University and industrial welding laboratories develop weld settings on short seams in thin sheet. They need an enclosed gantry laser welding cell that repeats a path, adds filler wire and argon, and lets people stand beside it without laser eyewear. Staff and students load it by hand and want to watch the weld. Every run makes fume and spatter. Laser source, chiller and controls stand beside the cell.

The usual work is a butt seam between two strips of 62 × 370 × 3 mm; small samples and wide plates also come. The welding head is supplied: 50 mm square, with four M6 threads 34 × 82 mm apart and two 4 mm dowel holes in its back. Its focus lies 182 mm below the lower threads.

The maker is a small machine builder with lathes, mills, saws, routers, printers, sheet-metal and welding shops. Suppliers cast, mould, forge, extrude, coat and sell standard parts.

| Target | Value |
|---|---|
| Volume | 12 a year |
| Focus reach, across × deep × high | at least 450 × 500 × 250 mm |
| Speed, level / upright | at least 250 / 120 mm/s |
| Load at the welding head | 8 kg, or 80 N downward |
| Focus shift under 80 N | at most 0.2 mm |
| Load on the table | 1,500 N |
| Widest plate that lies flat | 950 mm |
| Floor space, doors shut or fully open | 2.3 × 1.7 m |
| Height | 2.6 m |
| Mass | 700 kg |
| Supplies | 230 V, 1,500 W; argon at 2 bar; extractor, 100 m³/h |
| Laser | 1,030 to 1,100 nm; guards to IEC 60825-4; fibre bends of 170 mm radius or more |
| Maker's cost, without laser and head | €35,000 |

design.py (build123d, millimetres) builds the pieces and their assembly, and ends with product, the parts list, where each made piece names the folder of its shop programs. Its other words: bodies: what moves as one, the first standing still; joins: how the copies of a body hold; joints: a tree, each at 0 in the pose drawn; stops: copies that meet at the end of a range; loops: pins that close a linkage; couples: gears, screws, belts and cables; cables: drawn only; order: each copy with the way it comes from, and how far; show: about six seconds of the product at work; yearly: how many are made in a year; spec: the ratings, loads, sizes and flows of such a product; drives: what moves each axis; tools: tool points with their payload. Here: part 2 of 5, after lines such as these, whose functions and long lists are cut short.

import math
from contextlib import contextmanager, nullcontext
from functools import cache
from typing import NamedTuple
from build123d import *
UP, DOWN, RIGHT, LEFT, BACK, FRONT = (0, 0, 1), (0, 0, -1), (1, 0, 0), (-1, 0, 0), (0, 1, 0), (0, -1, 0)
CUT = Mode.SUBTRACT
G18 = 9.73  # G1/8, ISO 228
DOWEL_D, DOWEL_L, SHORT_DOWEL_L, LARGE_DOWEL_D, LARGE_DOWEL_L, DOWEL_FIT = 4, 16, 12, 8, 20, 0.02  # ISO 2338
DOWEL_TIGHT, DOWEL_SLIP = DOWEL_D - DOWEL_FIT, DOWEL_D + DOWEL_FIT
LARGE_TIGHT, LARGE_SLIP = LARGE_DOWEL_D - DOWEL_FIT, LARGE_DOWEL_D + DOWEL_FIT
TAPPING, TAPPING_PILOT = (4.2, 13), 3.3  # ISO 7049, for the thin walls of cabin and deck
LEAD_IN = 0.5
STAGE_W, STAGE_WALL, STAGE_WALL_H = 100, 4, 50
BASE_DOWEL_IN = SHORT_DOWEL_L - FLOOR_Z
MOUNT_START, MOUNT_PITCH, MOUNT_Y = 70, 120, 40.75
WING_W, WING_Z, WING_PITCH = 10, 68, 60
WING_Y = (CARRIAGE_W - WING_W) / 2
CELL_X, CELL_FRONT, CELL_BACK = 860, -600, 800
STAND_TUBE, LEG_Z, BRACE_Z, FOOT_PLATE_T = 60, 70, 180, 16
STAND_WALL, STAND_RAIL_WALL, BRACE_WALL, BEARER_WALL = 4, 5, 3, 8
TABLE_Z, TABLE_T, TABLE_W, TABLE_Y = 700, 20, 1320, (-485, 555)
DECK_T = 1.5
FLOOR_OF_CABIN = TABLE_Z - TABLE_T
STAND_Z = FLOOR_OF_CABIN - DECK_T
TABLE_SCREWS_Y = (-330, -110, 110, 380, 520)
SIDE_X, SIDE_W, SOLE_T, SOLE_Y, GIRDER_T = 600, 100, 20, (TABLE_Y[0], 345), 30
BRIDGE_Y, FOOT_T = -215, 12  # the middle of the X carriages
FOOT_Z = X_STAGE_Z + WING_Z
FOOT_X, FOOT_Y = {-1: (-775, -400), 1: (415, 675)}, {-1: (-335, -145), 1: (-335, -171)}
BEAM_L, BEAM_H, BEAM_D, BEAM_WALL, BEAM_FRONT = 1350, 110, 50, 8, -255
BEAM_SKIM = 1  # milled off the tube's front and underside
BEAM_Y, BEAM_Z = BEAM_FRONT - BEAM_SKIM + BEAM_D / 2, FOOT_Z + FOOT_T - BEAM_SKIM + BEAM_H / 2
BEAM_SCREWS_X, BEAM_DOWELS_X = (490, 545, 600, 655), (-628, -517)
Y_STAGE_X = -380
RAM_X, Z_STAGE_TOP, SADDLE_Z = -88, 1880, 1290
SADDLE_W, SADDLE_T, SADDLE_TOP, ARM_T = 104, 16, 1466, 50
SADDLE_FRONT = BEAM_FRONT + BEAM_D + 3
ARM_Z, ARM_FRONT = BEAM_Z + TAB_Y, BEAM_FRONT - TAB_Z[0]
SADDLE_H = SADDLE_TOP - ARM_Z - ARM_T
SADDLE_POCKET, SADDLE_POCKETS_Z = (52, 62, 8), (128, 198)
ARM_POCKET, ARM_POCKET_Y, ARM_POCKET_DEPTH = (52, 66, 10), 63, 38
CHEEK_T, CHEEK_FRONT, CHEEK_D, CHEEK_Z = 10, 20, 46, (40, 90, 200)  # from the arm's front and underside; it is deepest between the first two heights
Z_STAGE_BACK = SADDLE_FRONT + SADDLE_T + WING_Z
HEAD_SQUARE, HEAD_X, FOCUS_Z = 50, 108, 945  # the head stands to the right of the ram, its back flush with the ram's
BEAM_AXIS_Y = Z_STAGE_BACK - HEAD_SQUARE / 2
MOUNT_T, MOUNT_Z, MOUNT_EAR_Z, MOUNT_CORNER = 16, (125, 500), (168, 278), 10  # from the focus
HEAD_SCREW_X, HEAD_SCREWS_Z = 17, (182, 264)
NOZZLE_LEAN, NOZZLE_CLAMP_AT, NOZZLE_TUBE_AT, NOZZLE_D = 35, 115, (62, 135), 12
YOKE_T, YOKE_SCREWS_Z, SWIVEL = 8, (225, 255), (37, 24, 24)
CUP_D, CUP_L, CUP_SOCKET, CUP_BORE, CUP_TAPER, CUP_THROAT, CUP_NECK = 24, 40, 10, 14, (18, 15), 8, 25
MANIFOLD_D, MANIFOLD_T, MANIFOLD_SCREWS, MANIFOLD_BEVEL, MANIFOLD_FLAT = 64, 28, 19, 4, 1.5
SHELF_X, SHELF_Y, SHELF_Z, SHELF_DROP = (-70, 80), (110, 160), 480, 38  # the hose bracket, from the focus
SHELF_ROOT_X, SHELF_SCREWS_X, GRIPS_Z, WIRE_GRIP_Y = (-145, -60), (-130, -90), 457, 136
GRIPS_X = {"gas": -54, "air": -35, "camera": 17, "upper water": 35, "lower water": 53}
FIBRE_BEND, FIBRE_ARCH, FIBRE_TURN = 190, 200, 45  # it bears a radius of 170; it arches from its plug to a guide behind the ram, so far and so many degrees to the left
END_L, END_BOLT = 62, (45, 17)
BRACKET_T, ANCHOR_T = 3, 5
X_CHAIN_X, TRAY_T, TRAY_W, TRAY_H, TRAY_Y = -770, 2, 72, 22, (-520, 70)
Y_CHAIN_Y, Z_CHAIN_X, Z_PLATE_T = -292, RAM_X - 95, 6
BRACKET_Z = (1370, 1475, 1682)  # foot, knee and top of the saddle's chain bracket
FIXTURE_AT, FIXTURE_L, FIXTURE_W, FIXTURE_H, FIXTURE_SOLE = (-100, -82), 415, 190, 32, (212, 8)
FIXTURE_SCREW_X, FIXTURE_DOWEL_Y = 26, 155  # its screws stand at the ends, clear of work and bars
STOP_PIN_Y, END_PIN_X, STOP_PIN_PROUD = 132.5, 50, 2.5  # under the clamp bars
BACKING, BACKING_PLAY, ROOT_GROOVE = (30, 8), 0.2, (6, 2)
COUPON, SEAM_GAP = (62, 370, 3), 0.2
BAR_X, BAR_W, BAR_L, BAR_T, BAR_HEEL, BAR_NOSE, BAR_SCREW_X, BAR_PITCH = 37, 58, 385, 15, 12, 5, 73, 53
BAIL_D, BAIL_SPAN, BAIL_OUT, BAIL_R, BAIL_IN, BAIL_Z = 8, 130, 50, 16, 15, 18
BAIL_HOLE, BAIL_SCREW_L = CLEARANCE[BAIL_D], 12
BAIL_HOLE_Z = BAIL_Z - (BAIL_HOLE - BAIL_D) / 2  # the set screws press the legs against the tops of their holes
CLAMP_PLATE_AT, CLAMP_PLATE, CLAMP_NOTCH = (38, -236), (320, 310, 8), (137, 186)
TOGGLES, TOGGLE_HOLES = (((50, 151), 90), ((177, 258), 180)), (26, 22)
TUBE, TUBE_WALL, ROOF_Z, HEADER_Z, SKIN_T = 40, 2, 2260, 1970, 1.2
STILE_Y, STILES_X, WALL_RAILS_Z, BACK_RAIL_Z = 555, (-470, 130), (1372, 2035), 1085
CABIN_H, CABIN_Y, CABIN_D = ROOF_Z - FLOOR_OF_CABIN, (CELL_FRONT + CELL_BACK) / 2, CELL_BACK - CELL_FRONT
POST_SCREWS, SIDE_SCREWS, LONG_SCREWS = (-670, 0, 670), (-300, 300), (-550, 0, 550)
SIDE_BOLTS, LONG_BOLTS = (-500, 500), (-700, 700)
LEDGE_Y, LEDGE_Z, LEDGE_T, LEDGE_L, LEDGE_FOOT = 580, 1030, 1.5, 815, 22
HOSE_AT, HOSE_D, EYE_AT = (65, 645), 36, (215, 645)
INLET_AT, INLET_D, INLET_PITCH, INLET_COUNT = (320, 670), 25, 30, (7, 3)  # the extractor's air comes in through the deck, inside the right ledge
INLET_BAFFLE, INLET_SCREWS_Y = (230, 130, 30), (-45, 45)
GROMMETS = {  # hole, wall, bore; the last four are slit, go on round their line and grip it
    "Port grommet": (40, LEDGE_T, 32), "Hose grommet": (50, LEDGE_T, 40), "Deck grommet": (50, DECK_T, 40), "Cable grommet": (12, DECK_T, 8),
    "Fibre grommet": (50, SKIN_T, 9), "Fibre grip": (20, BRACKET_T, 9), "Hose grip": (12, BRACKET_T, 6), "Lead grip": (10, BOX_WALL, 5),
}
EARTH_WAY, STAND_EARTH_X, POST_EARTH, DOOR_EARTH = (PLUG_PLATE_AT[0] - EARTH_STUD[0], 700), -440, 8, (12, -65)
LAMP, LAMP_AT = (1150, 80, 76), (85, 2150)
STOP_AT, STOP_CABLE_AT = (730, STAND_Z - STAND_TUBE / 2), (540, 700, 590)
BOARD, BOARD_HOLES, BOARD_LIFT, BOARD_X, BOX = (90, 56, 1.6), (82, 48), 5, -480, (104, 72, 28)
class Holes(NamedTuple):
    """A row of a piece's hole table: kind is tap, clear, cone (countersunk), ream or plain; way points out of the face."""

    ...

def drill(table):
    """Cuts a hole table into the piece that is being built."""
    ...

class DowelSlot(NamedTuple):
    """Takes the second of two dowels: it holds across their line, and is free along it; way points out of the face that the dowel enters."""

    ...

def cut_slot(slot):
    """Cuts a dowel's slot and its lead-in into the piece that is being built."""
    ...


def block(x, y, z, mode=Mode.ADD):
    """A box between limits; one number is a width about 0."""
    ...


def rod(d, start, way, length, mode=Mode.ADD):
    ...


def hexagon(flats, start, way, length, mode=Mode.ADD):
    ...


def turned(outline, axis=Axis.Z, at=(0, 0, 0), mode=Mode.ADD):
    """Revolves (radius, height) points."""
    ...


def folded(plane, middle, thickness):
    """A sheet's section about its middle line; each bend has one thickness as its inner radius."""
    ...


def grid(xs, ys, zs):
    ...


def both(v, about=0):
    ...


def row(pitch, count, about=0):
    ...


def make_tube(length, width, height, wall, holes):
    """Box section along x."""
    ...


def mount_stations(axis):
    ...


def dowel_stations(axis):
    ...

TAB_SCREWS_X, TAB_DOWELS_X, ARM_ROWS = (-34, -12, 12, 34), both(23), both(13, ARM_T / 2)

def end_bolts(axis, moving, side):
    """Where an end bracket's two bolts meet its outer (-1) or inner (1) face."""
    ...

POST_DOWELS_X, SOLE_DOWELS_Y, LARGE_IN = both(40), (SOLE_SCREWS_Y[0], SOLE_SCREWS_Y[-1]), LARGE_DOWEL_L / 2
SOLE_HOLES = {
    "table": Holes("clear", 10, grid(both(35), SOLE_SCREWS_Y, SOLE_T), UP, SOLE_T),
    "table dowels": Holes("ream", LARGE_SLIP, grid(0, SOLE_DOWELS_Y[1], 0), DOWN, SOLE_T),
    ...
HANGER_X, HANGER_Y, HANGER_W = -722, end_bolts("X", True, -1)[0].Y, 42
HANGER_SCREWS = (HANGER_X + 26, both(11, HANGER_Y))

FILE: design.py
def foot_holes(side):
    """The origin lies over the middle of the X carriage. Only the left foot is dowelled to the beam; the right one finds its place in its screws' play."""
    table = {
        "wings": Holes("clear", 5, grid(both(WING_Y), both(WING_PITCH / 2), FOOT_T), UP, FOOT_T, sink=5.5),
        "dowels": Holes("ream", DOWEL_SLIP, grid(both(WING_Y), 0, 0), DOWN, 8.5, True),
        "beam": Holes("tap", 8, grid([side * (x - SIDE_X) for x in BEAM_SCREWS_X], BEAM_Y - BRIDGE_Y, FOOT_T), UP, FOOT_T),
    }
    if side < 0:
        table["hanger"] = Holes("tap", 5, grid(HANGER_SCREWS[0] + SIDE_X, [y - BRIDGE_Y for y in HANGER_SCREWS[1]], FOOT_T), UP, FOOT_T)
        table["beam dowels"] = Holes("ream", DOWEL_TIGHT, grid([x + SIDE_X for x in BEAM_DOWELS_X], BEAM_Y - BRIDGE_Y, FOOT_T), UP, DOWEL_L / 2, True)
    return table


def make_foot(side):
    (x0, x1), (y0, y1) = (x - side * SIDE_X for x in FOOT_X[side]), (y - BRIDGE_Y for y in FOOT_Y[side])
    with BuildPart() as foot:
        with BuildSketch():
            with Locations(((x0 + x1) / 2, (y0 + y1) / 2)):
                RectangleRounded(x1 - x0, y1 - y0, 3)
        extrude(amount=FOOT_T)
        drill(foot_holes(side))
    return foot.part


ANCHOR_X, ANCHOR_W = end_bolts("Y", False, -1)[0].X, 44
BOX_SCREWS_X = both(BOX[0] / 2 + 7)
BEAM_FEET = [side * x for side in (-1, 1) for x in BEAM_SCREWS_X]
SEAT_Y, SEAT_UNDER, SEAT_WALL = BEAM_SKIM - BEAM_D / 2, BEAM_SKIM - BEAM_H / 2, BEAM_WALL - BEAM_SKIM
BEAM_HOLES = {
    "stage": Holes("tap", 5, grid([Y_STAGE_X + x for x in mount_stations("Y")], SEAT_Y, both(MOUNT_Y)), FRONT, SEAT_WALL),
    "stage dowels": Holes("ream", DOWEL_TIGHT, grid([Y_STAGE_X + x for x in dowel_stations("Y")], SEAT_Y, 0), FRONT, SEAT_WALL),
    "feet": Holes("clear", 8, grid(BEAM_FEET, 0, SEAT_UNDER), DOWN, SEAT_WALL),
    "foot dowels": Holes("ream", DOWEL_SLIP, grid(BEAM_DOWELS_X, 0, SEAT_UNDER), DOWN, SEAT_WALL),
    "keys": Holes("plain", 14, grid(BEAM_FEET, 0, BEAM_H / 2), UP, BEAM_WALL),
    "anchor": Holes("tap", 5, grid(both(11, ANCHOR_X), 0, BEAM_H / 2), UP, BEAM_WALL),
    "board": Holes("tap", 3, grid(both(BOARD_HOLES[0] / 2, BOARD_X), BEAM_D / 2, both(BOARD_HOLES[1] / 2)), BACK, BEAM_WALL),
    "box": Holes("tap", 4, grid([BOARD_X + x for x in BOX_SCREWS_X], BEAM_D / 2, 0), BACK, BEAM_WALL),
}


def make_beam():
    """Its front is the Y stage's seat and its underside lies on the feet, so both are milled."""
    with BuildPart() as beam:
        add(make_tube(BEAM_L, BEAM_D, BEAM_H, BEAM_WALL, {}))
        block(BEAM_L, (-BEAM_D, SEAT_Y), BEAM_H, CUT)
        block(BEAM_L, BEAM_D, (-BEAM_H, SEAT_UNDER), CUT)
        drill(BEAM_HOLES)
    return beam.part


def make_tube_plug(width, height, wall):
    with BuildPart() as plug:
        with BuildSketch():
            RectangleRounded(width - 2 * BEAM_SKIM, height - 2 * BEAM_SKIM, wall - BEAM_SKIM)
        extrude(amount=3)
        block(width - 2 * wall + 0.08, height - 2 * wall + 0.08, (-7, 0))  # its ribs, 0.5 proud, are drawn as the tube squeezes them
        block(width - 2 * wall - 4, height - 2 * wall - 4, (-7, 0), CUT)
    return plug.part


# Tab, arm, saddle and cheeks make a closed-sided U under the beam, which carries the ram.
ARM_L = SADDLE_FRONT + SADDLE_T - ARM_FRONT
SADDLE_SCREWS_X, SADDLE_DOWELS_X, BRACKET_SCREWS = (-42, -14, 14, 42), both(28), (both(40), both(35, 1420))
CHEEK_ARM_Y, CHEEK_SADDLE_Z = (35, 92), (36, 71, 136)
SIDES = {"left cheek": LEFT, "right cheek": RIGHT}
ARM_HOLES = {
    "tab": Holes("tap", 6, grid(TAB_SCREWS_X, 0, ARM_ROWS), FRONT, 17.5, True),
    "tab dowels": Holes("ream", DOWEL_TIGHT, grid(TAB_DOWELS_X, 0, ARM_T / 2), FRONT, DOWEL_L / 2, True),
    "saddle": Holes("clear", 6, grid(SADDLE_SCREWS_X, ARM_L - SADDLE_T / 2, 0), DOWN, ARM_T, sink=8.5),
    "saddle dowels": Holes("ream", DOWEL_TIGHT, grid(SADDLE_DOWELS_X, ARM_L - SADDLE_T / 2, ARM_T), UP, DOWEL_L / 2, True),
    **{name: Holes("tap", 6, grid(way[0] * SADDLE_W / 2, CHEEK_ARM_Y, ARM_ROWS), way, 17, True) for name, way in SIDES.items()},
}
WINGS_UP = SADDLE_Z - ARM_Z - ARM_T
SADDLE_HOLES = {
    "arm": Holes("tap", 6, grid(SADDLE_SCREWS_X, SADDLE_T / 2, 0), DOWN, 15.5, True),
    "arm dowels": Holes("ream", DOWEL_SLIP, grid(SADDLE_DOWELS_X, SADDLE_T / 2, 0), DOWN, 9, True),
    "wings": Holes("clear", 5, grid(both(WING_Y), 0, both(WING_PITCH / 2, WINGS_UP)), FRONT, SADDLE_T, sink=5.5),
    "wing dowels": Holes("ream", DOWEL_SLIP, grid(both(WING_Y), SADDLE_T, WINGS_UP), BACK, 9, True),
    "bracket": Holes("tap", 5, grid(BRACKET_SCREWS[0], 0, [z - ARM_Z - ARM_T for z in BRACKET_SCREWS[1]]), FRONT, SADDLE_T),
    **{name: Holes("tap", 6, grid(way[0] * SADDLE_W / 2, SADDLE_T / 2, CHEEK_SADDLE_Z), way, 17, True) for name, way in SIDES.items()},
}
CHEEK_HOLES = {"screws": Holes("clear", 6, grid(CHEEK_T / 2, CHEEK_ARM_Y, ARM_ROWS) + grid(CHEEK_T / 2, ARM_L - SADDLE_T / 2, [ARM_T + z for z in CHEEK_SADDLE_Z]), RIGHT, CHEEK_T)}


def make_arm():
    """Passes under the beam, from the cross carriage to the saddle."""
    with BuildPart() as arm:
        block(SADDLE_W, (0, ARM_L), (0, ARM_T))
        with BuildSketch():
            with Locations((0, ARM_POCKET_Y)):
                RectangleRounded(*ARM_POCKET)
        extrude(amount=ARM_POCKET_DEPTH, mode=CUT)
        drill(ARM_HOLES)
    return arm.part


def make_saddle_cheek():
    """Ties the saddle to the arm, on each side of the ram."""
    front, (low, high, top) = ARM_L - SADDLE_T, CHEEK_Z
    with BuildPart() as cheek:
        with BuildSketch(Plane.YZ) as outline:
            Polygon((CHEEK_FRONT, 0), (ARM_L, 0), (front + CHEEK_D, low), (front + CHEEK_D, high), (ARM_L, top), (front, top), (front, ARM_T), (CHEEK_FRONT, ARM_T), align=None)
            fillet(outline.vertices(), 4)
        extrude(amount=CHEEK_T / 2, both=True)
        drill(CHEEK_HOLES)
    return cheek.part


def make_saddle():
    with BuildPart() as saddle:
        block(SADDLE_W, (0, SADDLE_T), (0, SADDLE_H))
        with BuildSketch(Plane.XZ.offset(-SADDLE_T)):  # pockets leave a ribbed back
            with Locations(*[(0, z) for z in SADDLE_POCKETS_Z]):
                RectangleRounded(*SADDLE_POCKET)
        extrude(amount=SADDLE_T / 2, mode=CUT)
        drill(SADDLE_HOLES)
    return saddle.part


# ======== Chain brackets


def local(points, origin):
    return [tuple(Vector(p) - Vector(origin)) for p in points]


BRACKET_AT = (RAM_X, SADDLE_FRONT, BRACKET_Z[0])
BRACKET_HOLES = {
    "saddle": Holes("clear", 5, grid(BRACKET_SCREWS[0], -BRACKET_T, [z - BRACKET_Z[0] for z in BRACKET_SCREWS[1]]), FRONT, BRACKET_T),
    "Y chain": Holes("clear", 5, local(end_bolts("Y", True, 1), BRACKET_AT), UP, BRACKET_T),
    "Z chain": Holes("clear", 5, local(end_bolts("Z", False, -1), BRACKET_AT), BACK, BRACKET_T),
}


def make_chain_bracket():
    """On the saddle: a shelf for the Y chain's moving end, and a plate for the Z chain's fixed end."""
    t, half = BRACKET_T, SADDLE_W / 2
    shelf, front = BRACKET_HOLES["Y chain"].points[0][2] - t / 2, BRACKET_HOLES["Z chain"].points[0][1] - t / 2
    knee, top, left = BRACKET_Z[1] - BRACKET_Z[0], BRACKET_Z[2] - BRACKET_Z[0], Z_CHAIN_X - RAM_X - 33
    with BuildPart() as bracket:
        extrude(folded(Plane.YZ, [(-t / 2, 0), (-t / 2, knee), (-50, shelf), (front, shelf), (front, shelf + 14)], t), half, both=True)
        with BuildSketch(Plane.XZ.offset(-front)):
            Polygon((left, shelf + 14), (half, shelf + 14), (-38, top), (left, top), align=None)
        extrude(amount=t / 2, both=True)
        drill(BRACKET_HOLES)
    return bracket.part


HANGER_AT = (HANGER_X, HANGER_Y, FOOT_Z)
HANGER_HOLES = {
    "foot": Holes("clear", 5, local(grid(*HANGER_SCREWS, FOOT_Z - BRACKET_T), HANGER_AT), DOWN, BRACKET_T),
    "chain": Holes("clear", 5, local(end_bolts("X", True, -1), HANGER_AT), DOWN, BRACKET_T),
}


def make_chain_hanger():
    t = BRACKET_T
    low = HANGER_HOLES["chain"].points[0][2] + t / 2
    with BuildPart() as hanger:
        extrude(folded(Plane.XZ, [(X_CHAIN_X - HANGER_X - 32, low), (0, low), (0, -t / 2), (40, -t / 2)], t), HANGER_W / 2, both=True)
        drill(HANGER_HOLES)
    return hanger.part


ANCHOR_AT = (ANCHOR_X, BEAM_Y, BEAM_Z + BEAM_H / 2)
ANCHOR_HOLES = {
    "beam": Holes("clear", 5, grid(both(11), 0, ANCHOR_T), UP, ANCHOR_T),
    "chain": Holes("tap", 5, local(end_bolts("Y", False, -1), ANCHOR_AT), UP, ANCHOR_T),
}


def make_chain_anchor():
    front = Y_CHAIN_Y - BEAM_Y - 32
    with BuildPart() as anchor:
        with BuildSketch():
            with Locations((0, (front + 18) / 2)):
                RectangleRounded(ANCHOR_W, 18 - front, 3)
        extrude(amount=ANCHOR_T)
        drill(ANCHOR_HOLES)
    return anchor.part


Z_PLATE_AT = (RAM_X, Z_STAGE_BACK, Z_STAGE_TOP)
FIBRE_GUIDE_SCREWS_X, FIBRE_GUIDE_DROP, FIBRE_GUIDE_H = (-5, 20), 65, 40
Z_PLATE_HOLES = {
    "base": Holes("tap", 5, grid(both(MOUNT_Y), 0, [-x for x in mount_stations("Z")[:2]]), FRONT, Z_PLATE_T),
    "chain": Holes("clear", 5, local(end_bolts("Z", True, 1), Z_PLATE_AT), BACK, Z_PLATE_T),
    "fibre guide": Holes("tap", 5, grid(FIBRE_GUIDE_SCREWS_X, Z_PLATE_T, -FIBRE_GUIDE_DROP), BACK, Z_PLATE_T),
}


def make_ram_chain_plate():
    x, _, z = Z_PLATE_HOLES["chain"].points[0]
    with BuildPart() as plate:
        with BuildSketch(Plane.XZ) as outline:
            with Locations((0, -MOUNT_START - MOUNT_PITCH / 2)):
                Rectangle(STAGE_W, MOUNT_PITCH + 24)
            with Locations((Z_CHAIN_X - RAM_X - 30, z)):
                Rectangle(90, 36, align=(Align.MIN, Align.CENTER))
            fillet(outline.vertices(), 3)
        extrude(amount=-Z_PLATE_T)
        drill(Z_PLATE_HOLES)
    return plate.part


TRAY_AT = (X_CHAIN_X, 0, FLOOR_OF_CABIN)
TRAY_HOLES = {
    "chain": Holes("clear", 5, local(end_bolts("X", False, -1), TRAY_AT), UP, TRAY_T),
    "deck": Holes("clear", 4, grid(both(END_BOLT[1]), TRAY_Y[0] + 15, TRAY_T), UP, TRAY_T),
}


def make_chain_tray():
    x, z = (TRAY_W - TRAY_T) / 2, TRAY_T / 2
    with BuildPart() as tray:
        extrude(folded(Plane.XZ.offset(-TRAY_Y[0]), [(-x, TRAY_H), (-x, z), (x, z), (x, TRAY_H)], TRAY_T), TRAY_Y[1] - TRAY_Y[0], dir=BACK)
        drill(TRAY_HOLES)
    return tray.part


# ======== Head and nozzles; the origin of head, mount and hose bracket is the focus

FOCUS = (RAM_X + HEAD_X, BEAM_AXIS_Y, FOCUS_Z)
MOUNT_FACE, MOUNT_BACK, RAM_TOP = HEAD_SQUARE / 2, HEAD_SQUARE / 2 + MOUNT_T, Z_STAGE_TOP - FOCUS_Z
HEAD_DOWELS = Holes("ream", DOWEL_TIGHT, grid(0, MOUNT_FACE, HEAD_SCREWS_Z), BACK, DOWEL_L / 2 + 1, True)  # m6 pins stay in the head's H7 holes
MOUNT_SLOT = DowelSlot(DOWEL_SLIP, HEAD_DOWELS.points[1], FRONT, UP, DOWEL_L / 2)
MOUNT_HOLES = {
    "stage": Holes("tap", 5, grid(both(MOUNT_Y, -HEAD_X), MOUNT_FACE, [RAM_TOP - x for x in mount_stations("Z")[-3:]]), FRONT, MOUNT_T),
    "stage dowels": Holes("ream", DOWEL_TIGHT, grid(-HEAD_X, MOUNT_FACE, [RAM_TOP - x for x in dowel_stations("Z")]), FRONT, BASE_DOWEL_IN, True),
    "head": Holes("clear", 6, grid(both(HEAD_SCREW_X), MOUNT_BACK, HEAD_SCREWS_Z), BACK, MOUNT_T),
    "head dowels": Holes("ream", DOWEL_SLIP, HEAD_DOWELS.points[:1], FRONT, MOUNT_SLOT.depth, True),
    "hoses": Holes("tap", 5, grid(SHELF_SCREWS_X, MOUNT_BACK, GRIPS_Z), BACK, MOUNT_T),
}
HOSE_BRACKET_HOLES = {
    "mount": Holes("clear", 5, grid(SHELF_SCREWS_X, MOUNT_BACK + BRACKET_T, GRIPS_Z), BACK, BRACKET_T),
    "hoses": Holes("plain", GROMMETS["Hose grip"][0], grid(list(GRIPS_X.values()), SHELF_Y[1] + BRACKET_T / 2, GRIPS_Z), BACK, BRACKET_T),
    "wire": Holes("plain", GROMMETS["Hose grip"][0], [(0, WIRE_GRIP_Y, SHELF_Z + BRACKET_T / 2)], UP, BRACKET_T),
}


def make_hose_bracket():
    """A shelf behind the head, which takes the pull of the hanging lines off their fittings."""
    t = BRACKET_T
    y, low, start = MOUNT_BACK + t / 2, SHELF_Z - SHELF_DROP, SHELF_ROOT_X[0]
    with BuildPart() as bracket:
        extrude(folded(Plane.YZ.offset(start), [(y, low), (y, SHELF_Z), (SHELF_Y[1], SHELF_Z), (SHELF_Y[1], low)], t), SHELF_X[1] - start, dir=RIGHT)
        block((SHELF_ROOT_X[1], SHELF_X[1]), (0, SHELF_Y[0]), (low, SHELF_Z + t), CUT)  # room for head and camera
        block((start, SHELF_X[0]), both(4 * t, SHELF_Y[1]), (low, SHELF_Z + t), CUT)  # the key passes here
        drill(HOSE_BRACKET_HOLES)
    return bracket.part


def mount_outline():
    (left, right), (low, high), (under, over) = both(STAGE_W / 2, -HEAD_X), MOUNT_Z, MOUNT_EAR_Z
    ear = HEAD_SQUARE / 2 - 0.5
    with BuildSketch(Plane.XZ.offset(-MOUNT_FACE)) as outline:
        Polygon((left, low), (right, low), (right, under), (ear, under), (ear, over), (right, over), (right, high), (left, high), align=None)
        fillet([v for v in outline.vertices() if v.X == right and low < v.Y < high], MOUNT_CORNER)
    return outline.sketch


def make_head_mount():
    """The tool plate: one milled face carries the ram's base and the head, each on two dowels."""
    with BuildPart() as mount:
        extrude(mount_outline(), MOUNT_T, dir=BACK)
        drill(MOUNT_HOLES)
        cut_slot(MOUNT_SLOT)
    return mount.part


HEAD_TAPS, HEAD_TAP_DEPTH = grid(both(HEAD_SCREW_X), MOUNT_FACE, HEAD_SCREWS_Z), 12
GLASS_Z, FOCUS_LENS_Z, SPLITTER_Z, COLLIMATOR_Z, FIBRE_Z, HEAD_TOP = 152, 198, 300, 385, 510, 550
GLASS_D, GLASS_T, HEAD_BORE = 30, 4, 26  # of the cover glass and of the lenses' rims
FOCAL_LENGTH, SILICA_INDEX = {"Head lens": 200, "Collimator lens": 125}, 1.45
SPLITTER_FRAME = Location((0, 0, SPLITTER_Z), (45, 0, 0))  # it turns the light from the work back, into the camera
CAMERA_Y, CAMERA_TOP, FIBRE_PLUG_L, BANJO_X, BANJO_Y = 50, 470, 120, 35, 20
HEAD_PORTS = {"air": (-1, 125), "upper water": (1, 440), "lower water": (1, 400)}  # side and height; each has a banjo that points to the back


def make_head_body():
    """Fibre socket, collimator, beam splitter, focusing lens, cover glass drawer and cross jet."""
    half = HEAD_SQUARE / 2
    with BuildPart() as head:
        block(HEAD_SQUARE, HEAD_SQUARE, (110, 500))
        turned([(0, 500), (half - 1, 500), (18, 505), (18, HEAD_TOP), (0, HEAD_TOP)])
        block((-15, half), 36, (114, 140), CUT)  # the cross jet blows out here
        block(36, (half, CAMERA_Y + 18), both(18, SPLITTER_Z))
        rod(28, (0, CAMERA_Y, SPLITTER_Z), UP, 125)
        block(30, both(15, CAMERA_Y), (CAMERA_TOP - 45, CAMERA_TOP))
        for side, z in HEAD_PORTS.values():
            rod(12, (side * half, 0, z), (side, 0, 0), BANJO_X + 7 - half)
            rod(10, (side * BANJO_X, 0, z), BACK, BANJO_Y)
        rod(HEAD_BORE, (0, 0, 100), UP, FIBRE_Z - 120, CUT)
        rod(16, (0, 0, HEAD_TOP), DOWN, 70, CUT)  # QBH socket
        rod(20, (0, 0, SPLITTER_Z), BACK, CAMERA_Y, CUT)
        for z in (GLASS_Z, FOCUS_LENS_Z, COLLIMATOR_Z):
            rod(GLASS_D, (0, 0, z), UP, GLASS_T, CUT)
        add(make_splitter().moved(SPLITTER_FRAME), mode=CUT)
        for z in YOKE_SCREWS_Z:
            rod(5, (half, 0, z), LEFT, 10, CUT)
        for point in HEAD_TAPS:
            rod(6, point, FRONT, HEAD_TAP_DEPTH, CUT)
        for point in HEAD_DOWELS.points:
            rod(HEAD_DOWELS.size, point, FRONT, HEAD_DOWELS.depth, CUT)
    return head.part


FIBRE_WAY = Vector(BACK).rotate(Axis.Z, FIBRE_TURN)
FIBRE_GUIDE_AT = Vector(RAM_X, Z_STAGE_BACK + Z_PLATE_T, Z_STAGE_TOP - FIBRE_GUIDE_DROP)
FIBRE_GRIP_AT = Vector(*FOCUS[:2], FIBRE_GUIDE_AT.Z) + FIBRE_WAY * FIBRE_ARCH
FIBRE_GUIDE_HOLES = {
    "plate": Holes("clear", 5, grid(FIBRE_GUIDE_SCREWS_X, BRACKET_T, 0), BACK, BRACKET_T),
    "fibre": Holes("plain", GROMMETS["Fibre grip"][0], [tuple(FIBRE_GRIP_AT - FIBRE_GUIDE_AT + FIBRE_WAY * BRACKET_T / 2)], tuple(FIBRE_WAY), BRACKET_T),
}


def make_fibre_guide():
    """Holds the fibre behind the ram, so that its loop hangs clear of ram and chain."""
    t, grip, across = BRACKET_T, FIBRE_GRIP_AT - FIBRE_GUIDE_AT, FIBRE_WAY.cross(Vector(UP))
    knee, tip = grip - across * 28, grip + across * 20
    with BuildPart() as guide:
        extrude(folded(Plane.XY, [(FIBRE_GUIDE_SCREWS_X[1] + 10, t / 2), (knee.X, t / 2), (knee.X, knee.Y), (tip.X, tip.Y)], t), FIBRE_GUIDE_H / 2, both=True)
        with Locations(Plane(grip, across, UP)):  # the fibre slips in by this slot
            Box(GROMMETS["Fibre grip"][2] + 1, 2 * t, FIBRE_GUIDE_H, align=(Align.CENTER, Align.CENTER, Align.MIN), mode=CUT)
        drill(FIBRE_GUIDE_HOLES)
    return guide.part


def make_lens(name):
    """Plano-convex, of fused silica; its flat face looks toward the fibre's end or the work."""
    radius, rim = (SILICA_INDEX - 1) * FOCAL_LENGTH[name], (HEAD_BORE / 2, GLASS_T)
    crown = (0, GLASS_T + radius - math.sqrt(radius**2 - rim[0] ** 2))
    with BuildPart() as lens:
        rod(GLASS_D, (0, 0, 0), UP, GLASS_T)
        with BuildSketch(Plane.XZ):
            with BuildLine():
                RadiusArc(crown, rim, radius)
                Polyline(rim, (0, GLASS_T), crown)
            make_face()
        revolve(axis=Axis.Z)
    return lens.part


@cache
def make_splitter():
    with BuildPart() as glass:
        Box(28, 40, 3)
    return glass.part


def make_cover_glass():
    with BuildPart() as glass:
        rod(GLASS_D, (0, 0, 0), UP, GLASS_T)
    return glass.part


def make_fibre_plug():
    with BuildPart() as plug:
        turned([(0, FIBRE_Z - HEAD_TOP), (8, FIBRE_Z - HEAD_TOP), (8, 0), (17, 0), (17, 28), (11, 32), (11, 85), (5, FIBRE_PLUG_L), (0, FIBRE_PLUG_L)])
    return plug.part


CLAMP_Y, CLAMP_Z = (NOZZLE_CLAMP_AT * f(math.radians(NOZZLE_LEAN)) for f in (math.sin, math.cos))
YOKE_HOLES = {
    "head": Holes("clear", 5, grid(YOKE_T, 0, YOKE_SCREWS_Z), RIGHT, YOKE_T),
    "swivels": Holes("clear", 6, grid(YOKE_T, both(CLAMP_Y), CLAMP_Z), RIGHT, YOKE_T),
}


def make_nozzle_yoke():
    y, z, top = CLAMP_Y, CLAMP_Z, YOKE_SCREWS_Z[1] + 15
    half = [(y - 12, z - 14), (y + 14, z - 14), (y + 14, z + 14), (16, z + 90), (16, top)]
    with BuildPart() as yoke:
        with BuildSketch(Plane.YZ) as outline:
            Polygon((0, z + 62), *half, *[(-a, b) for a, b in reversed(half)], align=None)
            fillet(outline.vertices(), 6)
        extrude(amount=YOKE_T)
        drill(YOKE_HOLES)
    return yoke.part


SWIVEL_X = (HEAD_SQUARE / 2 - SWIVEL[0], HEAD_SQUARE / 2)
SWIVEL_HOLES = {
    "tube": Holes("ream", NOZZLE_D + 0.02, [(0, 0, SWIVEL[2] / 2)], UP, SWIVEL[2]),
    "yoke": Holes("tap", 6, [(SWIVEL_X[1], 0, 0)], RIGHT, 13.5, True),
    "set screw": Holes("tap", 5, [(SWIVEL_X[0], 0, 0)], LEFT, 7),
}


def make_swivel_clamp():
    with BuildPart() as clamp:
        block(SWIVEL_X, SWIVEL[1], SWIVEL[2])
        drill(SWIVEL_HOLES)
    return clamp.part


NOZZLE_L = NOZZLE_TUBE_AT[1] - NOZZLE_TUBE_AT[0]
NOZZLE_FIT, NOZZLE_THREAD, NOZZLE_BORE = NOZZLE_D - 0.02, 10, 5


def make_nozzle_tube():
    r = NOZZLE_FIT / 2
    with BuildPart() as tube:
        turned([(3, 0), (r - LEAD_IN, 0), (r, LEAD_IN), (r, NOZZLE_L - LEAD_IN), (r - LEAD_IN, NOZZLE_L), (3, NOZZLE_L), (3, NOZZLE_L - NOZZLE_THREAD),
                (NOZZLE_BORE / 2, NOZZLE_L - NOZZLE_THREAD), (NOZZLE_BORE / 2, NOZZLE_THREAD), (3, NOZZLE_THREAD)])
    return tube.part


CUP_FIT = NOZZLE_D + 0.02
CUP_HOLES = {"set screw": Holes("tap", 4, [(-CUP_D / 2, 0, CUP_L - CUP_SOCKET / 2)], LEFT, 7)}


def make_gas_cup():
    """Its mouth is at z = 0. It runs hot and wears, so a set screw holds it on the nozzle tube."""
    socket = CUP_L - CUP_SOCKET
    with BuildPart() as cup:
        turned([(CUP_BORE / 2, 0), (CUP_TAPER[0] / 2, 0), (CUP_D / 2, CUP_TAPER[1]), (CUP_D / 2, CUP_L - 1), (CUP_D / 2 - 1, CUP_L), (CUP_FIT / 2 + 0.3, CUP_L),
                (CUP_FIT / 2, CUP_L - 0.3), (CUP_FIT / 2, socket), (CUP_THROAT / 2, socket), (CUP_THROAT / 2, CUP_NECK), (CUP_BORE / 2, CUP_NECK)])
        drill(CUP_HOLES)
    return cup.part


TIP_THREAD = 8


def make_wire_tip():
    with BuildPart() as tip:
        turned([(0.6, TIP_THREAD - 3), (1.8, TIP_THREAD), (3, TIP_THREAD), (3, 0), (4.5, 0), (4.5, -18), (1.5, -45), (0.6, -45)])
    return tip.part


def make_wire_liner():
    """Fills the nozzle tube from the fitting to the tip's entry cone."""
    length = NOZZLE_L - TIP_THREAD - FITTING_LT
    with BuildPart() as liner:
        turned([(1, 0), (2.25, 0), (2.25, length), (1.8, length), (1, length - 3)])
    return liner.part


ELBOW_RISE, ELBOW_REACH = 10.5, 20


def make_elbow():
    with BuildPart() as elbow:
        rod(6, (0, 0, 0), DOWN, 5)
        hexagon(10, (0, 0, 0), UP, 5)
        rod(10, (0, 0, 5), UP, 11)
        rod(10.5, (0, 0, ELBOW_RISE), RIGHT, ELBOW_REACH)
        rod(6.2, (0, 0, ELBOW_RISE), RIGHT, ELBOW_REACH, CUT)
        rod(3, (0, 0, -5), UP, 16, CUT)
    return elbow.part


MANIFOLD_HOLES = {
    "block": Holes("clear", 5, grid(0, both(MANIFOLD_SCREWS), -MANIFOLD_T), DOWN, MANIFOLD_T, sink=6),
    "outlet": Holes("tap", G18, [(0, 0, -MANIFOLD_T)], DOWN, 14, True),
    "inlet": Holes("tap", 6, [(MANIFOLD_FLAT - MANIFOLD_D / 2, 0, -MANIFOLD_T / 2)], LEFT, 8),
    "passage": Holes("plain", 5, [(MANIFOLD_FLAT - MANIFOLD_D / 2, 0, -MANIFOLD_T / 2)], LEFT, MANIFOLD_D / 2 - 3),
}


def make_manifold():
    r = MANIFOLD_D / 2
    with BuildPart() as manifold:
        turned([(0, 0), (r, 0), (r, MANIFOLD_BEVEL - MANIFOLD_T), (r - MANIFOLD_BEVEL, -MANIFOLD_T), (0, -MANIFOLD_T)])
        block((-r, MANIFOLD_FLAT - r), MANIFOLD_D, (-MANIFOLD_T, 0), CUT)  # the inlet seats on this flat
        drill(MANIFOLD_HOLES)
    return manifold.part


VALVE_DROP, VALVE_OUT = 25, 32  # it hangs close under the manifold, so that it clears the clamp bars at welding height


def make_gas_valve():
    with BuildPart() as valve:
        rod(G18, (0, 0, 0), UP, 7)
        hexagon(14, (0, 0, 0), DOWN, 10)
        rod(12, (0, 0, 0), DOWN, VALVE_DROP)
        block(24, 18, both(10, -VALVE_DROP))
        rod(12, (0, 0, -VALVE_DROP), LEFT, VALVE_OUT)
        rod(8, (0, 0, -VALVE_DROP), RIGHT, 26)
        rod(20, (24, 0, -VALVE_DROP), RIGHT, 10)
        rod(4, (0, 0, 7), DOWN, VALVE_DROP + 9, CUT)
        rod(6, (0, 0, -VALVE_DROP), LEFT, VALVE_OUT, CUT)
    return valve.part


# ======== Fixture and clamp plate

BAR_SCREWS_Y, BACKING_SCREWS_Y = row(BAR_PITCH, 7), both(FIXTURE_L / 2 - 11)
STOP_PINS = grid(both((SEAM_GAP + DOWEL_D) / 2 + COUPON[0]), both(STOP_PIN_Y), FIXTURE_H) + grid(both(END_PIN_X), (COUPON[1] + DOWEL_D) / 2, FIXTURE_H)

FIXTURE_HOLES = {
    "table": Holes("clear", 8, grid(both(FIXTURE_SCREW_X), BACKING_SCREWS_Y, FIXTURE_H), UP, FIXTURE_H, sink=8.5),
    "table dowels": Holes("ream", LARGE_SLIP, grid(0, FIXTURE_DOWEL_Y, 0), DOWN, LARGE_IN + 1, True),
    "stop pins": Holes("ream", DOWEL_TIGHT, STOP_PINS, UP, DOWEL_L - STOP_PIN_PROUD, True),  # three locate each coupon
    "bars": Holes("tap", 8, grid(both(BAR_SCREW_X), BAR_SCREWS_Y, FIXTURE_H), UP, 18, True),  # in steel wire inserts, which aren't drawn
    "backing": Holes("tap", 4, grid(both(9), BACKING_SCREWS_Y, FIXTURE_H - BACKING[1]), UP, 8, True),
    "front bail": Holes("plain", BAIL_HOLE, grid(both(BAIL_SPAN / 2), -FIXTURE_L / 2, BAIL_HOLE_Z), FRONT, BAIL_IN, True),
    "back bail": Holes("plain", BAIL_HOLE, grid(both(BAIL_SPAN / 2), FIXTURE_L / 2, BAIL_HOLE_Z), BACK, BAIL_IN, True),
    "set screws": Holes("tap", 5, grid(both(BAIL_SPAN / 2), both((FIXTURE_L - BAIL_IN) / 2), 0), DOWN, BAIL_Z - 2),  # they hold the bails
}
FIXTURE_SLOT = DowelSlot(LARGE_SLIP, (0, -FIXTURE_DOWEL_Y, 0), DOWN, BACK, LARGE_IN + 1)
BACKING_HOLES = {"base": Holes("cone", 4, grid(both(9), BACKING_SCREWS_Y, 0), UP, BACKING[1])}
BAR_HOLES = {"base": Holes("clear", 8, grid(BAR_SCREW_X, BAR_SCREWS_Y, BAR_T), UP, BAR_T, sink=8.5)}


def make_fixture_base():
    with BuildPart() as base:
        block(FIXTURE_SOLE[0], FIXTURE_L, (0, FIXTURE_SOLE[1]))
        block(FIXTURE_W, FIXTURE_L, (0, FIXTURE_H))
        block(BACKING[0] + BACKING_PLAY, FIXTURE_L, (FIXTURE_H - BACKING[1], FIXTURE_H), CUT)
        drill(FIXTURE_HOLES)
        cut_slot(FIXTURE_SLOT)
    return base.part


def make_backing_bar():
    with BuildPart() as bar:
        block(BACKING[0], FIXTURE_L, (-BACKING[1], 0))
        block(ROOT_GROOVE[0], FIXTURE_L, (-ROOT_GROOVE[1], 0), CUT)
        drill(BACKING_HOLES)
    return bar.part


def make_clamp_bar():
    """Its heel stands on the base and its nose on the work."""
    x0, x1 = BAR_X, BAR_X + BAR_W
    with BuildPart() as bar:
        with BuildSketch(Plane.XZ):
            Polygon((x0, 0), (x1 - BAR_HEEL, 0), (x1 - BAR_HEEL, -COUPON[2]), (x1, -COUPON[2]), (x1, BAR_T), (x0 + BAR_NOSE, BAR_T), (x0, BAR_T - BAR_NOSE), align=None)
        extrude(amount=BAR_L / 2, both=True)
        drill(BAR_HOLES)
    return bar.part


def make_plate(width, length, thickness, corner=1):
    with BuildPart() as plate:
        with BuildSketch():
            RectangleRounded(width, length, corner)
        extrude(amount=thickness)
    return plate.part


def make_bail():
    x = BAIL_SPAN / 2
    with BuildPart() as bail:
        with BuildLine():
            FilletPolyline((-x, 0), (-x, BAIL_OUT), (x, BAIL_OUT), (x, 0), radius=BAIL_R)
        with BuildSketch(Plane.XZ):
            with Locations((-x, 0)):
                Circle(BAIL_D / 2)
        sweep()
    return bail.part


TOGGLE_FRAMES = [Location((x, y, CLAMP_PLATE[2]), (0, 0, turn)) for (x, y), turn in TOGGLES]
TOGGLE_BASE = Holes("clear", 4, grid(both(TOGGLE_HOLES[0] / 2), both(TOGGLE_HOLES[1] / 2), 2), UP, 2)
CLAMP_PLATE_HOLES = {
    "table": Holes("clear", 6, [(x, y, CLAMP_PLATE[2]) for x, y in ((122, 41), (284, 41), (284, 191), (86, 156))], UP, CLAMP_PLATE[2]),
    "toggles": Holes("tap", 4, [tuple((frame * Pos(x, y)).position) for frame in TOGGLE_FRAMES for x, y, _ in TOGGLE_BASE.points], UP, CLAMP_PLATE[2]),
}


def make_clamp_plate():
    (w, d, t), (x, y) = CLAMP_PLATE, CLAMP_NOTCH
    with BuildPart() as plate:
        with BuildSketch() as outline:
            Polygon((0, 0), (w, 0), (w, d), (x, d), (x, y), (0, y), align=None)
            fillet(outline.vertices(), 2)
        extrude(amount=t)
        drill(CLAMP_PLATE_HOLES)
    return plate.part


def make_toggle_clamp():
    """Horizontal toggle clamp, shut; its spindle is toward +x."""
    with BuildPart() as clamp:
        block(38, 32, (0, 2))
        with BuildSketch(Plane.XZ):
            Polygon((-19, 2), (19, 2), (17, 24), (5, 24), (-4, 14), (-19, 14), align=None)
            Polygon((-20, 10), (-12, 10), (-20, 28), (-28, 28), align=None)
            with Locations((8, 17)):
                Rectangle(60, 9, align=(Align.MIN, Align.MIN))
            Polygon((4, 20), (14, 20), (12, 33), (-60, 33), (-60, 27), (2, 27), align=None)
        extrude(amount=4, both=True)
        for x, z in ((12, 19), (-16, 12), (-24, 29), (7, 29)):
            rod(5, (x, -5.5, z), BACK, 11)
        rod(5, (60, 0, 6), UP, 38)
        rod(11, (60, 0, 0), UP, 7)
        hexagon(9, (60, 0, 26), UP, 4)
        drill({"base": TOGGLE_BASE})
    return clamp.part


def make_toggle_grip():
    with BuildPart() as grip:
        block((-98, -48), 20, (23, 37))
        fillet(grip.edges(), 5)
        block((-60, -48), 8, (27, 33), CUT)
    return grip.part


# ======== Bought units, to their data sheets

LEVELLER_M = 16  # thread diameter, M
LEVELLER_PITCH = 2  # thread pitch
LEVELLER_STUD = 80  # length of thread above the hexagon
LEVELLER_D = 80  # base diameter
LEVELLER_H = 35  # height from the floor to the hexagon's top
LEVELLER_RIM = 5.2  # height of the base's rim
LEVELLER_AF = 24  # hexagon for the spanner, across flats
LEVELLER_HEX = 9  # height of the hexagon
LEVELLER_BALL = 21  # ball diameter
LEVELLER_PAD = 0  # thickness of the rubber pad under the base, 0 for none


def make_leveller_stud():
    ball = LEVELLER_PAD + 3 + LEVELLER_BALL / 2 - LEVELLER_H
    with BuildPart() as stud:
        Cylinder(LEVELLER_M / 2, LEVELLER_STUD, align=(Align.CENTER, Align.CENTER, Align.MIN))
        chamfer(stud.edges().sort_by(Axis.Z)[-1], LEVELLER_PITCH * 0.6)
        with BuildSketch():
            RegularPolygon(LEVELLER_AF / 2, 6, major_radius=False)
        extrude(amount=-LEVELLER_HEX)
        with Locations((0, 0, ball)):
            Sphere(LEVELLER_BALL / 2)
            Cylinder(LEVELLER_BALL * 0.29, -LEVELLER_HEX - ball, align=(Align.CENTER, Align.CENTER, Align.MIN))
    return stud.part


def make_leveller_base():
    floor = -LEVELLER_H
    ball = floor + LEVELLER_PAD + 3 + LEVELLER_BALL / 2
    top = ball + LEVELLER_BALL * 0.24  # the socket closes over the ball and holds it
    with BuildPart() as base:
        with BuildSketch(Plane.XZ):
            with BuildLine():
                Polyline((0, floor + LEVELLER_PAD), (LEVELLER_D / 2, floor + LEVELLER_PAD), (LEVELLER_D / 2, floor + LEVELLER_PAD + LEVELLER_RIM), (LEVELLER_BALL * 0.85, top - LEVELLER_BALL * 0.2), (LEVELLER_BALL * 0.72, top), (0, top), close=True)
            make_face()
        revolve(axis=Axis.Z)
        fillet(base.edges().filter_by(GeomType.CIRCLE).group_by(SortBy.RADIUS)[-1].sort_by(Axis.Z)[-1], LEVELLER_RIM * 0.4)
        if LEVELLER_PAD:  # the rubber pad, set in a little from the rim
            with Locations((0, 0, floor)):
                Cylinder(LEVELLER_D / 2 - 1, LEVELLER_PAD, align=(Align.CENTER, Align.CENTER, Align.MIN))
        with Locations((0, 0, ball)):
            Sphere(LEVELLER_BALL / 2 + 0.1, mode=Mode.SUBTRACT)
    return base.part


FITTING_TUBE = 6  # tube outside diameter
FITTING_D = 6  # thread diameter, major
FITTING_PITCH = 1  # thread pitch
FITTING_LT = 5  # thread length
FITTING_HEX = 12  # width across flats
FITTING_HEX_H = 4  # height of the hexagon
FITTING_BODY = 11.8  # body diameter
FITTING_H = 16.5  # height of the body over the seat
FITTING_COLLAR = 2.5  # height of the release collar over the body
FITTING_INSERT = 17  # depth that the tube goes in, from the collar's top
FITTING_ORIFICE = 3  # narrowest bore


def make_fitting_body():
    up, down = (Align.CENTER, Align.CENTER, Align.MIN), (Align.CENTER, Align.CENTER, Align.MAX)
    with BuildPart() as body:
        Cylinder(FITTING_BODY / 2, FITTING_H, align=up)
        chamfer(body.faces().sort_by(Axis.Z)[-1].edges(), 0.6)
        with BuildSketch():
            RegularPolygon(FITTING_HEX / 2, 6, major_radius=False)
        extrude(amount=FITTING_HEX_H)
        Cylinder(FITTING_D / 2, FITTING_LT, align=down)
        chamfer(body.faces().sort_by(Axis.Z)[0].edges(), FITTING_PITCH * 0.6)
        Cylinder(FITTING_ORIFICE / 2, 2 * FITTING_H + 2 * FITTING_LT, mode=Mode.SUBTRACT)
        with Locations((0, 0, FITTING_H)):
            Cylinder(FITTING_TUBE / 2 + 0.1, FITTING_INSERT - FITTING_COLLAR, align=down, mode=Mode.SUBTRACT)  # the tube stops here
            Cylinder(FITTING_TUBE / 2 + 1, 6, align=down, mode=Mode.SUBTRACT)  # room for the collar's sleeve
    return body.part


def make_fitting_collar():
    up = (Align.CENTER, Align.CENTER, Align.MIN)
    with BuildPart() as collar:
        with Locations((0, 0, FITTING_H - 4.5)):
            Cylinder(FITTING_TUBE / 2 + 0.95, 4.5 + FITTING_COLLAR, align=up)
        with Locations((0, 0, FITTING_H + 1.1)):
            Cylinder(FITTING_TUBE / 2 + 2, FITTING_COLLAR - 1.1, align=up)
        chamfer(collar.faces().sort_by(Axis.Z)[-1].edges(), 0.3)
        with Locations((0, 0, FITTING_H)):
            Cylinder(FITTING_TUBE / 2 + 0.1, 20, mode=Mode.SUBTRACT)
    return collar.part


CATCH_L, CATCH_W, CATCH_H, CATCH_BLOCK, CATCH_EAR = 50, 15, 14, 27, 3  # magnetic catch; its poles meet the steel door at y = 0
CATCH_HX, CATCH_SLOT, CATCH_SLOT_L, CATCH_PROUD, CATCH_POLE = 39, 3.5, 6, 0.8, 10


def make_catch_housing():
    with BuildPart() as housing:
        block(CATCH_L, (CATCH_PROUD, CATCH_W), (0, CATCH_EAR))
        fillet(housing.edges().filter_by(Axis.Z), 3)
        block(CATCH_BLOCK, (CATCH_PROUD, CATCH_W), (0, CATCH_H))
        with BuildSketch():
            with Locations(*[p[:2] for p in CATCH_SLOTS.points]):
                SlotOverall(CATCH_SLOT_L, CATCH_SLOT, rotation=90)
        extrude(amount=CATCH_EAR, mode=CUT)
        block(CATCH_BLOCK - 3.6, (0, CATCH_W - 1.4), both(CATCH_POLE / 2 + 0.2, CATCH_H / 2), CUT)
    return housing.part


def make_catch_magnet():
    with BuildPart() as magnet:
        block(CATCH_BLOCK - 4, (0, CATCH_W - 1.4), both(CATCH_POLE / 2, CATCH_H / 2))
        block(CATCH_BLOCK - 4, (0, 2), both(CATCH_POLE / 2 - 1.5, CATCH_H / 2), CUT)  # the magnet lies back between its poles
    return magnet.part


LUG_HOLE, LUG_B, LUG_T, LUG_L, LUG_TUBE, LUG_INNER, LUG_BARREL = 5.3, 9.5, 1.7, 23, 5.5, 3.8, 8  # ring terminal 6 mm2, M5
LUG_END = (LUG_L - LUG_B / 2, 0, LUG_TUBE / 2)
SPRING_WASHER = (5.1, 9.2, 1.2)  # DIN 127 B


def make_earth_lug():
    with BuildPart() as lug:
        rod(LUG_B, (0, 0, 0), UP, LUG_T)
        block((0, LUG_END[0] - LUG_BARREL + 1), LUG_B, (0, LUG_T))
        rod(LUG_TUBE, LUG_END, LEFT, LUG_BARREL)
        rod(LUG_INNER, LUG_END, LEFT, LUG_BARREL - 1, CUT)
        rod(LUG_HOLE, (0, 0, 0), UP, LUG_T, CUT)
    return lug.part


STOP_A = 68  # box, square
STOP_H = 53  # box height, without the button
STOP_BASE_H = 27  # height of the grey base
STOP_WALL = 2.5  # wall thickness
STOP_FIX_X = 40  # fixing holes apart, across
STOP_FIX_Y = 54  # fixing holes apart, top to bottom
STOP_FIX = 4.5  # fixing hole
STOP_ENTRY = 20.4  # cable entry, PG13.5; the second one is left closed
STOP_COLLAR = 29.5  # collar diameter
STOP_COLLAR_H = 11  # collar height
STOP_HEAD = 40  # mushroom head diameter
STOP_HEAD_H = 19  # head height
STOP_RISE = 39  # head's top above the lid
STOP_TRAVEL = 5  # travel to the latch
STOP_GUARD = 0  # guard ring height, 0 for none


def make_stop_base():
    with BuildPart() as base:
        with BuildSketch():
            RectangleRounded(STOP_A, STOP_A, 5)
        extrude(amount=STOP_BASE_H)
        with BuildSketch(Plane.XY.offset(STOP_WALL)):
            RectangleRounded(STOP_A - 2 * STOP_WALL, STOP_A - 2 * STOP_WALL, 5 - STOP_WALL / 2)
        extrude(amount=STOP_BASE_H, mode=Mode.SUBTRACT)
        with GridLocations(STOP_FIX_X, STOP_FIX_Y, 2, 2):
            Cylinder(STOP_FIX / 2, 4 * STOP_WALL, mode=Mode.SUBTRACT)
        rod(STOP_ENTRY, (0, 0, STOP_BASE_H / 2), BACK, STOP_A, CUT)
    return base.part


def make_stop_lid():
    with BuildPart() as lid:
        with BuildSketch(Plane.XY.offset(STOP_BASE_H)):
            RectangleRounded(STOP_A, STOP_A, 5)
        extrude(amount=STOP_H - STOP_BASE_H)
        fillet(lid.edges().group_by(Axis.Z)[-1], 2)
        with BuildSketch(Plane.XY.offset(STOP_BASE_H)):
            RectangleRounded(STOP_A - 2 * STOP_WALL, STOP_A - 2 * STOP_WALL, 5 - STOP_WALL / 2)
        extrude(amount=STOP_H - STOP_BASE_H - STOP_WALL, mode=Mode.SUBTRACT)
        if STOP_GUARD:  # ring with two gaps for the fingers that turn the head
            with Locations((0, 0, STOP_H - 0.5)):
                Cylinder(STOP_HEAD / 2 + 12, STOP_GUARD + 0.5, align=(Align.CENTER, Align.CENTER, Align.MIN))
            with Locations((0, 0, STOP_H)):
                Cylinder(STOP_HEAD / 2 + 9, STOP_GUARD, align=(Align.CENTER, Align.CENTER, Align.MIN), mode=Mode.SUBTRACT)
            with Locations((0, 0, STOP_H + 0.65 * STOP_GUARD)):
                Box(2 * STOP_A, 0.8 * STOP_HEAD, STOP_GUARD, mode=Mode.SUBTRACT)
        with Locations((0, 0, STOP_H)):
            Cylinder(11.1, 4 * STOP_WALL, mode=Mode.SUBTRACT)
            with GridLocations(STOP_A - 13, STOP_A - 13, 2, 2):  # sunk lid screws
                Cylinder(3, 3, mode=Mode.SUBTRACT)
    return lid.part


def make_stop_collar():
    with BuildPart() as collar:
        with Locations((0, 0, STOP_H)):
            Cylinder(STOP_COLLAR / 2, STOP_COLLAR_H, align=(Align.CENTER, Align.CENTER, Align.MIN))
        fillet(collar.edges().group_by(Axis.Z)[-1], 1.2)
        with Locations((0, 0, STOP_H - 10)):
            Cylinder(11, 10, align=(Align.CENTER, Align.CENTER, Align.MIN))
        with Locations((0, 0, STOP_H - 9)):  # fixing ring under the lid
            Cylinder(14.5, 9 - STOP_WALL, align=(Align.CENTER, Align.CENTER, Align.MIN))
        with Locations((0, 0, STOP_H + STOP_COLLAR_H)):
            Cylinder(9.15, 2 * STOP_TRAVEL + 2, mode=Mode.SUBTRACT)
    return collar.part


def make_stop_head():
    top = STOP_H + STOP_RISE
    with BuildPart() as head:
        with Locations((0, 0, top - STOP_HEAD_H / 2)):
            Cylinder(STOP_HEAD / 2, STOP_HEAD_H)
        fillet(head.edges().group_by(Axis.Z)[-1], 0.5 * STOP_HEAD_H)
        fillet(head.edges().group_by(Axis.Z)[0], 1.5)
        with Locations((0, 0, STOP_H + STOP_COLLAR_H - 0.8)):
            Cylinder(9, STOP_RISE - STOP_COLLAR_H - 2, align=(Align.CENTER, Align.CENTER, Align.MIN))
        with BuildSketch(Plane.XY.offset(top)):  # arrows that show the way to turn
            for a in (0, 120, 240):
                SlotArc(CenterArc((0, 0), 0.19 * STOP_HEAD, a, 60), 0.035 * STOP_HEAD)
                with Locations(Location((0.19 * STOP_HEAD * math.cos(math.radians(a)), 0.19 * STOP_HEAD * math.sin(math.radians(a)), 0), (0, 0, a + 30))):
                    RegularPolygon(0.07 * STOP_HEAD, 3)
        extrude(amount=-0.7, mode=Mode.SUBTRACT)
    return head.part


# ======== Stand and table


def shifted(holes, by, **changes):
    return holes._replace(points=[tuple(Vector(p) + Vector(by)) for p in holes.points], **changes)


def wall_taps(size, xs, way, wall=STAND_RAIL_WALL, across=0):
    """Tapped holes along one face of a stand's tube."""
    return Holes("tap", size, [tuple(Vector(x, across, 0) + Vector(way) * STAND_TUBE / 2) for x in xs], way, wall)


STAND_EDGE = (STAND_TUBE - TUBE) / 2
STOP_SCREWS = [(side * STOP_FIX_Y / 2, side * STOP_FIX_X / 2) for side in (-1, 1)]
STAND_LONG, STAND_SHORT = 2 * (CELL_X - STAND_TUBE), CABIN_D - 2 * STAND_TUBE
STAND_TUBES = {  # length, wall, holes
    "Stand leg": (STAND_Z - LEG_Z, STAND_WALL, {}),
    "Stand long rail": (STAND_LONG, STAND_RAIL_WALL, {"cabin": wall_taps(5, LONG_BOLTS, UP, across=-STAND_EDGE), "skirt": wall_taps(4, LONG_SCREWS, FRONT),
                                                      "stop": Holes("tap", 4, [(STOP_AT[0] + x, -STAND_TUBE / 2, z) for x, z in STOP_SCREWS], FRONT, STAND_RAIL_WALL),
                                                      "earth": wall_taps(5, [-STAND_EARTH_X], BACK)}),
    "Stand long brace": (STAND_LONG, STAND_WALL, {"skirt": wall_taps(4, LONG_SCREWS, FRONT, STAND_WALL)}),
    "Stand side rail": (STAND_SHORT, STAND_RAIL_WALL, {"cabin": wall_taps(5, SIDE_BOLTS, UP, across=-STAND_EDGE)}),
    "Stand side brace": (STAND_SHORT, BRACE_WALL, {}),
    "Stand bearer": (STAND_SHORT, BEARER_WALL, {"table": wall_taps(8, [y - CABIN_Y for y in TABLE_SCREWS_Y], UP, BEARER_WALL)}),
}


def make_stand_tube(name):
    length, wall, holes = STAND_TUBES[name]
    return make_tube(length, STAND_TUBE, STAND_TUBE, wall, holes)


FOOT_PLATE_HOLES = {"foot": Holes("tap", 16, [(0, 0, FOOT_PLATE_T)], UP, FOOT_PLATE_T)}


def make_foot_plate():
    with BuildPart() as plate:
        block(STAND_TUBE, STAND_TUBE, (0, FOOT_PLATE_T))
        drill(FOOT_PLATE_HOLES)
    return plate.part


LEDGE_X = {-1: -LEDGE_L / 2 - 1, 1: LEDGE_L / 2 + 1}
LEDGE_SCREWS = grid((-300, 0, 300), -LEDGE_FOOT + 7, LEDGE_T)
INLET_BAFFLE_HOLES = Holes("clear", 4, grid(both(INLET_BAFFLE[0] / 2 + LEDGE_FOOT - 7), INLET_SCREWS_Y, LEDGE_T), UP, LEDGE_T)
CABIN_BOLTS = grid(LONG_BOLTS, (CELL_FRONT + TUBE / 2, CELL_BACK - TUBE / 2), DECK_T) + grid(both(CELL_X - TUBE / 2), [CABIN_Y + y for y in SIDE_BOLTS], DECK_T)
DECK_HOLES = {
    "table": Holes("clear", 8, grid(both(SIDE_X), TABLE_SCREWS_Y, DECK_T), UP, DECK_T),
    "cabin": Holes("clear", 5, CABIN_BOLTS, UP, DECK_T),
    "chain": shifted(TRAY_HOLES["chain"], (X_CHAIN_X, 0, DECK_T - TRAY_T), depth=DECK_T),
    "tray": shifted(TRAY_HOLES["deck"], (X_CHAIN_X, 0, DECK_T - TRAY_T), kind="plain", size=TAPPING_PILOT, depth=DECK_T),
    "ledge": Holes("plain", TAPPING_PILOT, [(middle + x, LEDGE_Y + y, DECK_T) for middle in LEDGE_X.values() for x, y, _ in LEDGE_SCREWS], UP, DECK_T),
    "cable": Holes("plain", GROMMETS["Cable grommet"][0], [(*STOP_CABLE_AT[:2], DECK_T), (*EARTH_WAY, DECK_T)], UP, DECK_T),
    "hose": Holes("plain", GROMMETS["Deck grommet"][0], [(*HOSE_AT, DECK_T)], UP, DECK_T),
    "inlet": Holes("plain", INLET_D, grid(*[row(INLET_PITCH, count, about) for count, about in zip(INLET_COUNT, INLET_AT)], DECK_T), UP, DECK_T),
    "baffle": shifted(INLET_BAFFLE_HOLES, (*INLET_AT, DECK_T - LEDGE_T), kind="plain", size=TAPPING_PILOT, depth=DECK_T),
}


def make_deck():
    with BuildPart() as deck:
        with BuildSketch():
            with Locations((0, CABIN_Y)):
                RectangleRounded(2 * CELL_X, CABIN_D, STAND_WALL)
        extrude(amount=DECK_T)
        drill(DECK_HOLES)
    return deck.part


def make_inlet_baffle():
    """A hat over the air inlet, open toward the duct's front and back: air gets round it, light doesn't."""
    (width, length, height), t = INLET_BAFFLE, LEDGE_T
    half = [(width / 2 + LEDGE_FOOT, t / 2), ((width - t) / 2, t / 2), ((width - t) / 2, height - t / 2)]
    with BuildPart() as baffle:
        extrude(folded(Plane.XZ, half + [(-x, z) for x, z in reversed(half)], t), length / 2, both=True)
        drill({"deck": INLET_BAFFLE_HOLES})
    return baffle.part


TABLE_HOLES = {
    "stand": Holes("clear", 8, grid(both(SIDE_X), TABLE_SCREWS_Y, 0), UP, TABLE_T, sink=8.5),
    "supports": Holes("tap", 10, [(side + x, y, 0) for side in both(SIDE_X) for x, y, _ in SOLE_HOLES["table"].points], UP, TABLE_T),
    "support dowels": Holes("ream", LARGE_TIGHT, grid(both(SIDE_X), SOLE_DOWELS_Y, 0), UP, LARGE_IN, True, runout=0),
    "fixture": Holes("tap", 8, [(FIXTURE_AT[0] + x, FIXTURE_AT[1] + y, 0) for x, y, _ in FIXTURE_HOLES["table"].points], UP, TABLE_T),
    "fixture dowels": Holes("ream", LARGE_TIGHT, grid(FIXTURE_AT[0], both(FIXTURE_DOWEL_Y, FIXTURE_AT[1]), 0), UP, LARGE_IN, True, runout=0),
    "clamp plate": Holes("tap", 6, [(CLAMP_PLATE_AT[0] + x, CLAMP_PLATE_AT[1] + y, 0) for x, y, _ in CLAMP_PLATE_HOLES["table"].points], UP, TABLE_T),
}


def make_table():
    with BuildPart() as table:
        with BuildSketch():
            with Locations((0, sum(TABLE_Y) / 2)):
                RectangleRounded(TABLE_W, TABLE_Y[1] - TABLE_Y[0], 3)
        extrude(amount=-TABLE_T)
        drill(TABLE_HOLES)
    return table.part


# ======== Cabin; each tube lies along x with its outer face toward -y

CABIN_LONG, CABIN_SHORT = 2 * (CELL_X - TUBE), CABIN_D - 2 * TUBE
BACK_STILE_L = ROOF_Z - TUBE - BACK_RAIL_Z - TUBE / 2
BACK_STILE_Z = BACK_RAIL_Z + TUBE / 2 + BACK_STILE_L / 2
STILE_SCREWS, INTERLOCK_SCREWS, SPARE_SCREWS_Z = (-400, 0, 400), both(20), (1530, 1700)


def pilots(xs, way):
    return Holes("plain", TAPPING_PILOT, [tuple(Vector(x, 0, 0) + Vector(way) * TUBE / 2) for x in xs], way, TUBE_WALL)


HOSE_HOLDER_FIXING = Holes("clear", 4, grid(both(10), -4, 0), FRONT, 4)
LAMP_PILOT = pilots([LAMP_AT[1] - BACK_STILE_Z], BACK)


def bolt_holes(xs):
    """The screws clamp the lower wall; they pass the upper one."""
    return {"stand": Holes("clear", 5, grid(xs, 0, -TUBE / 2), DOWN, TUBE_WALL), "keys": Holes("plain", 12, grid(xs, 0, TUBE / 2), UP, TUBE_WALL)}
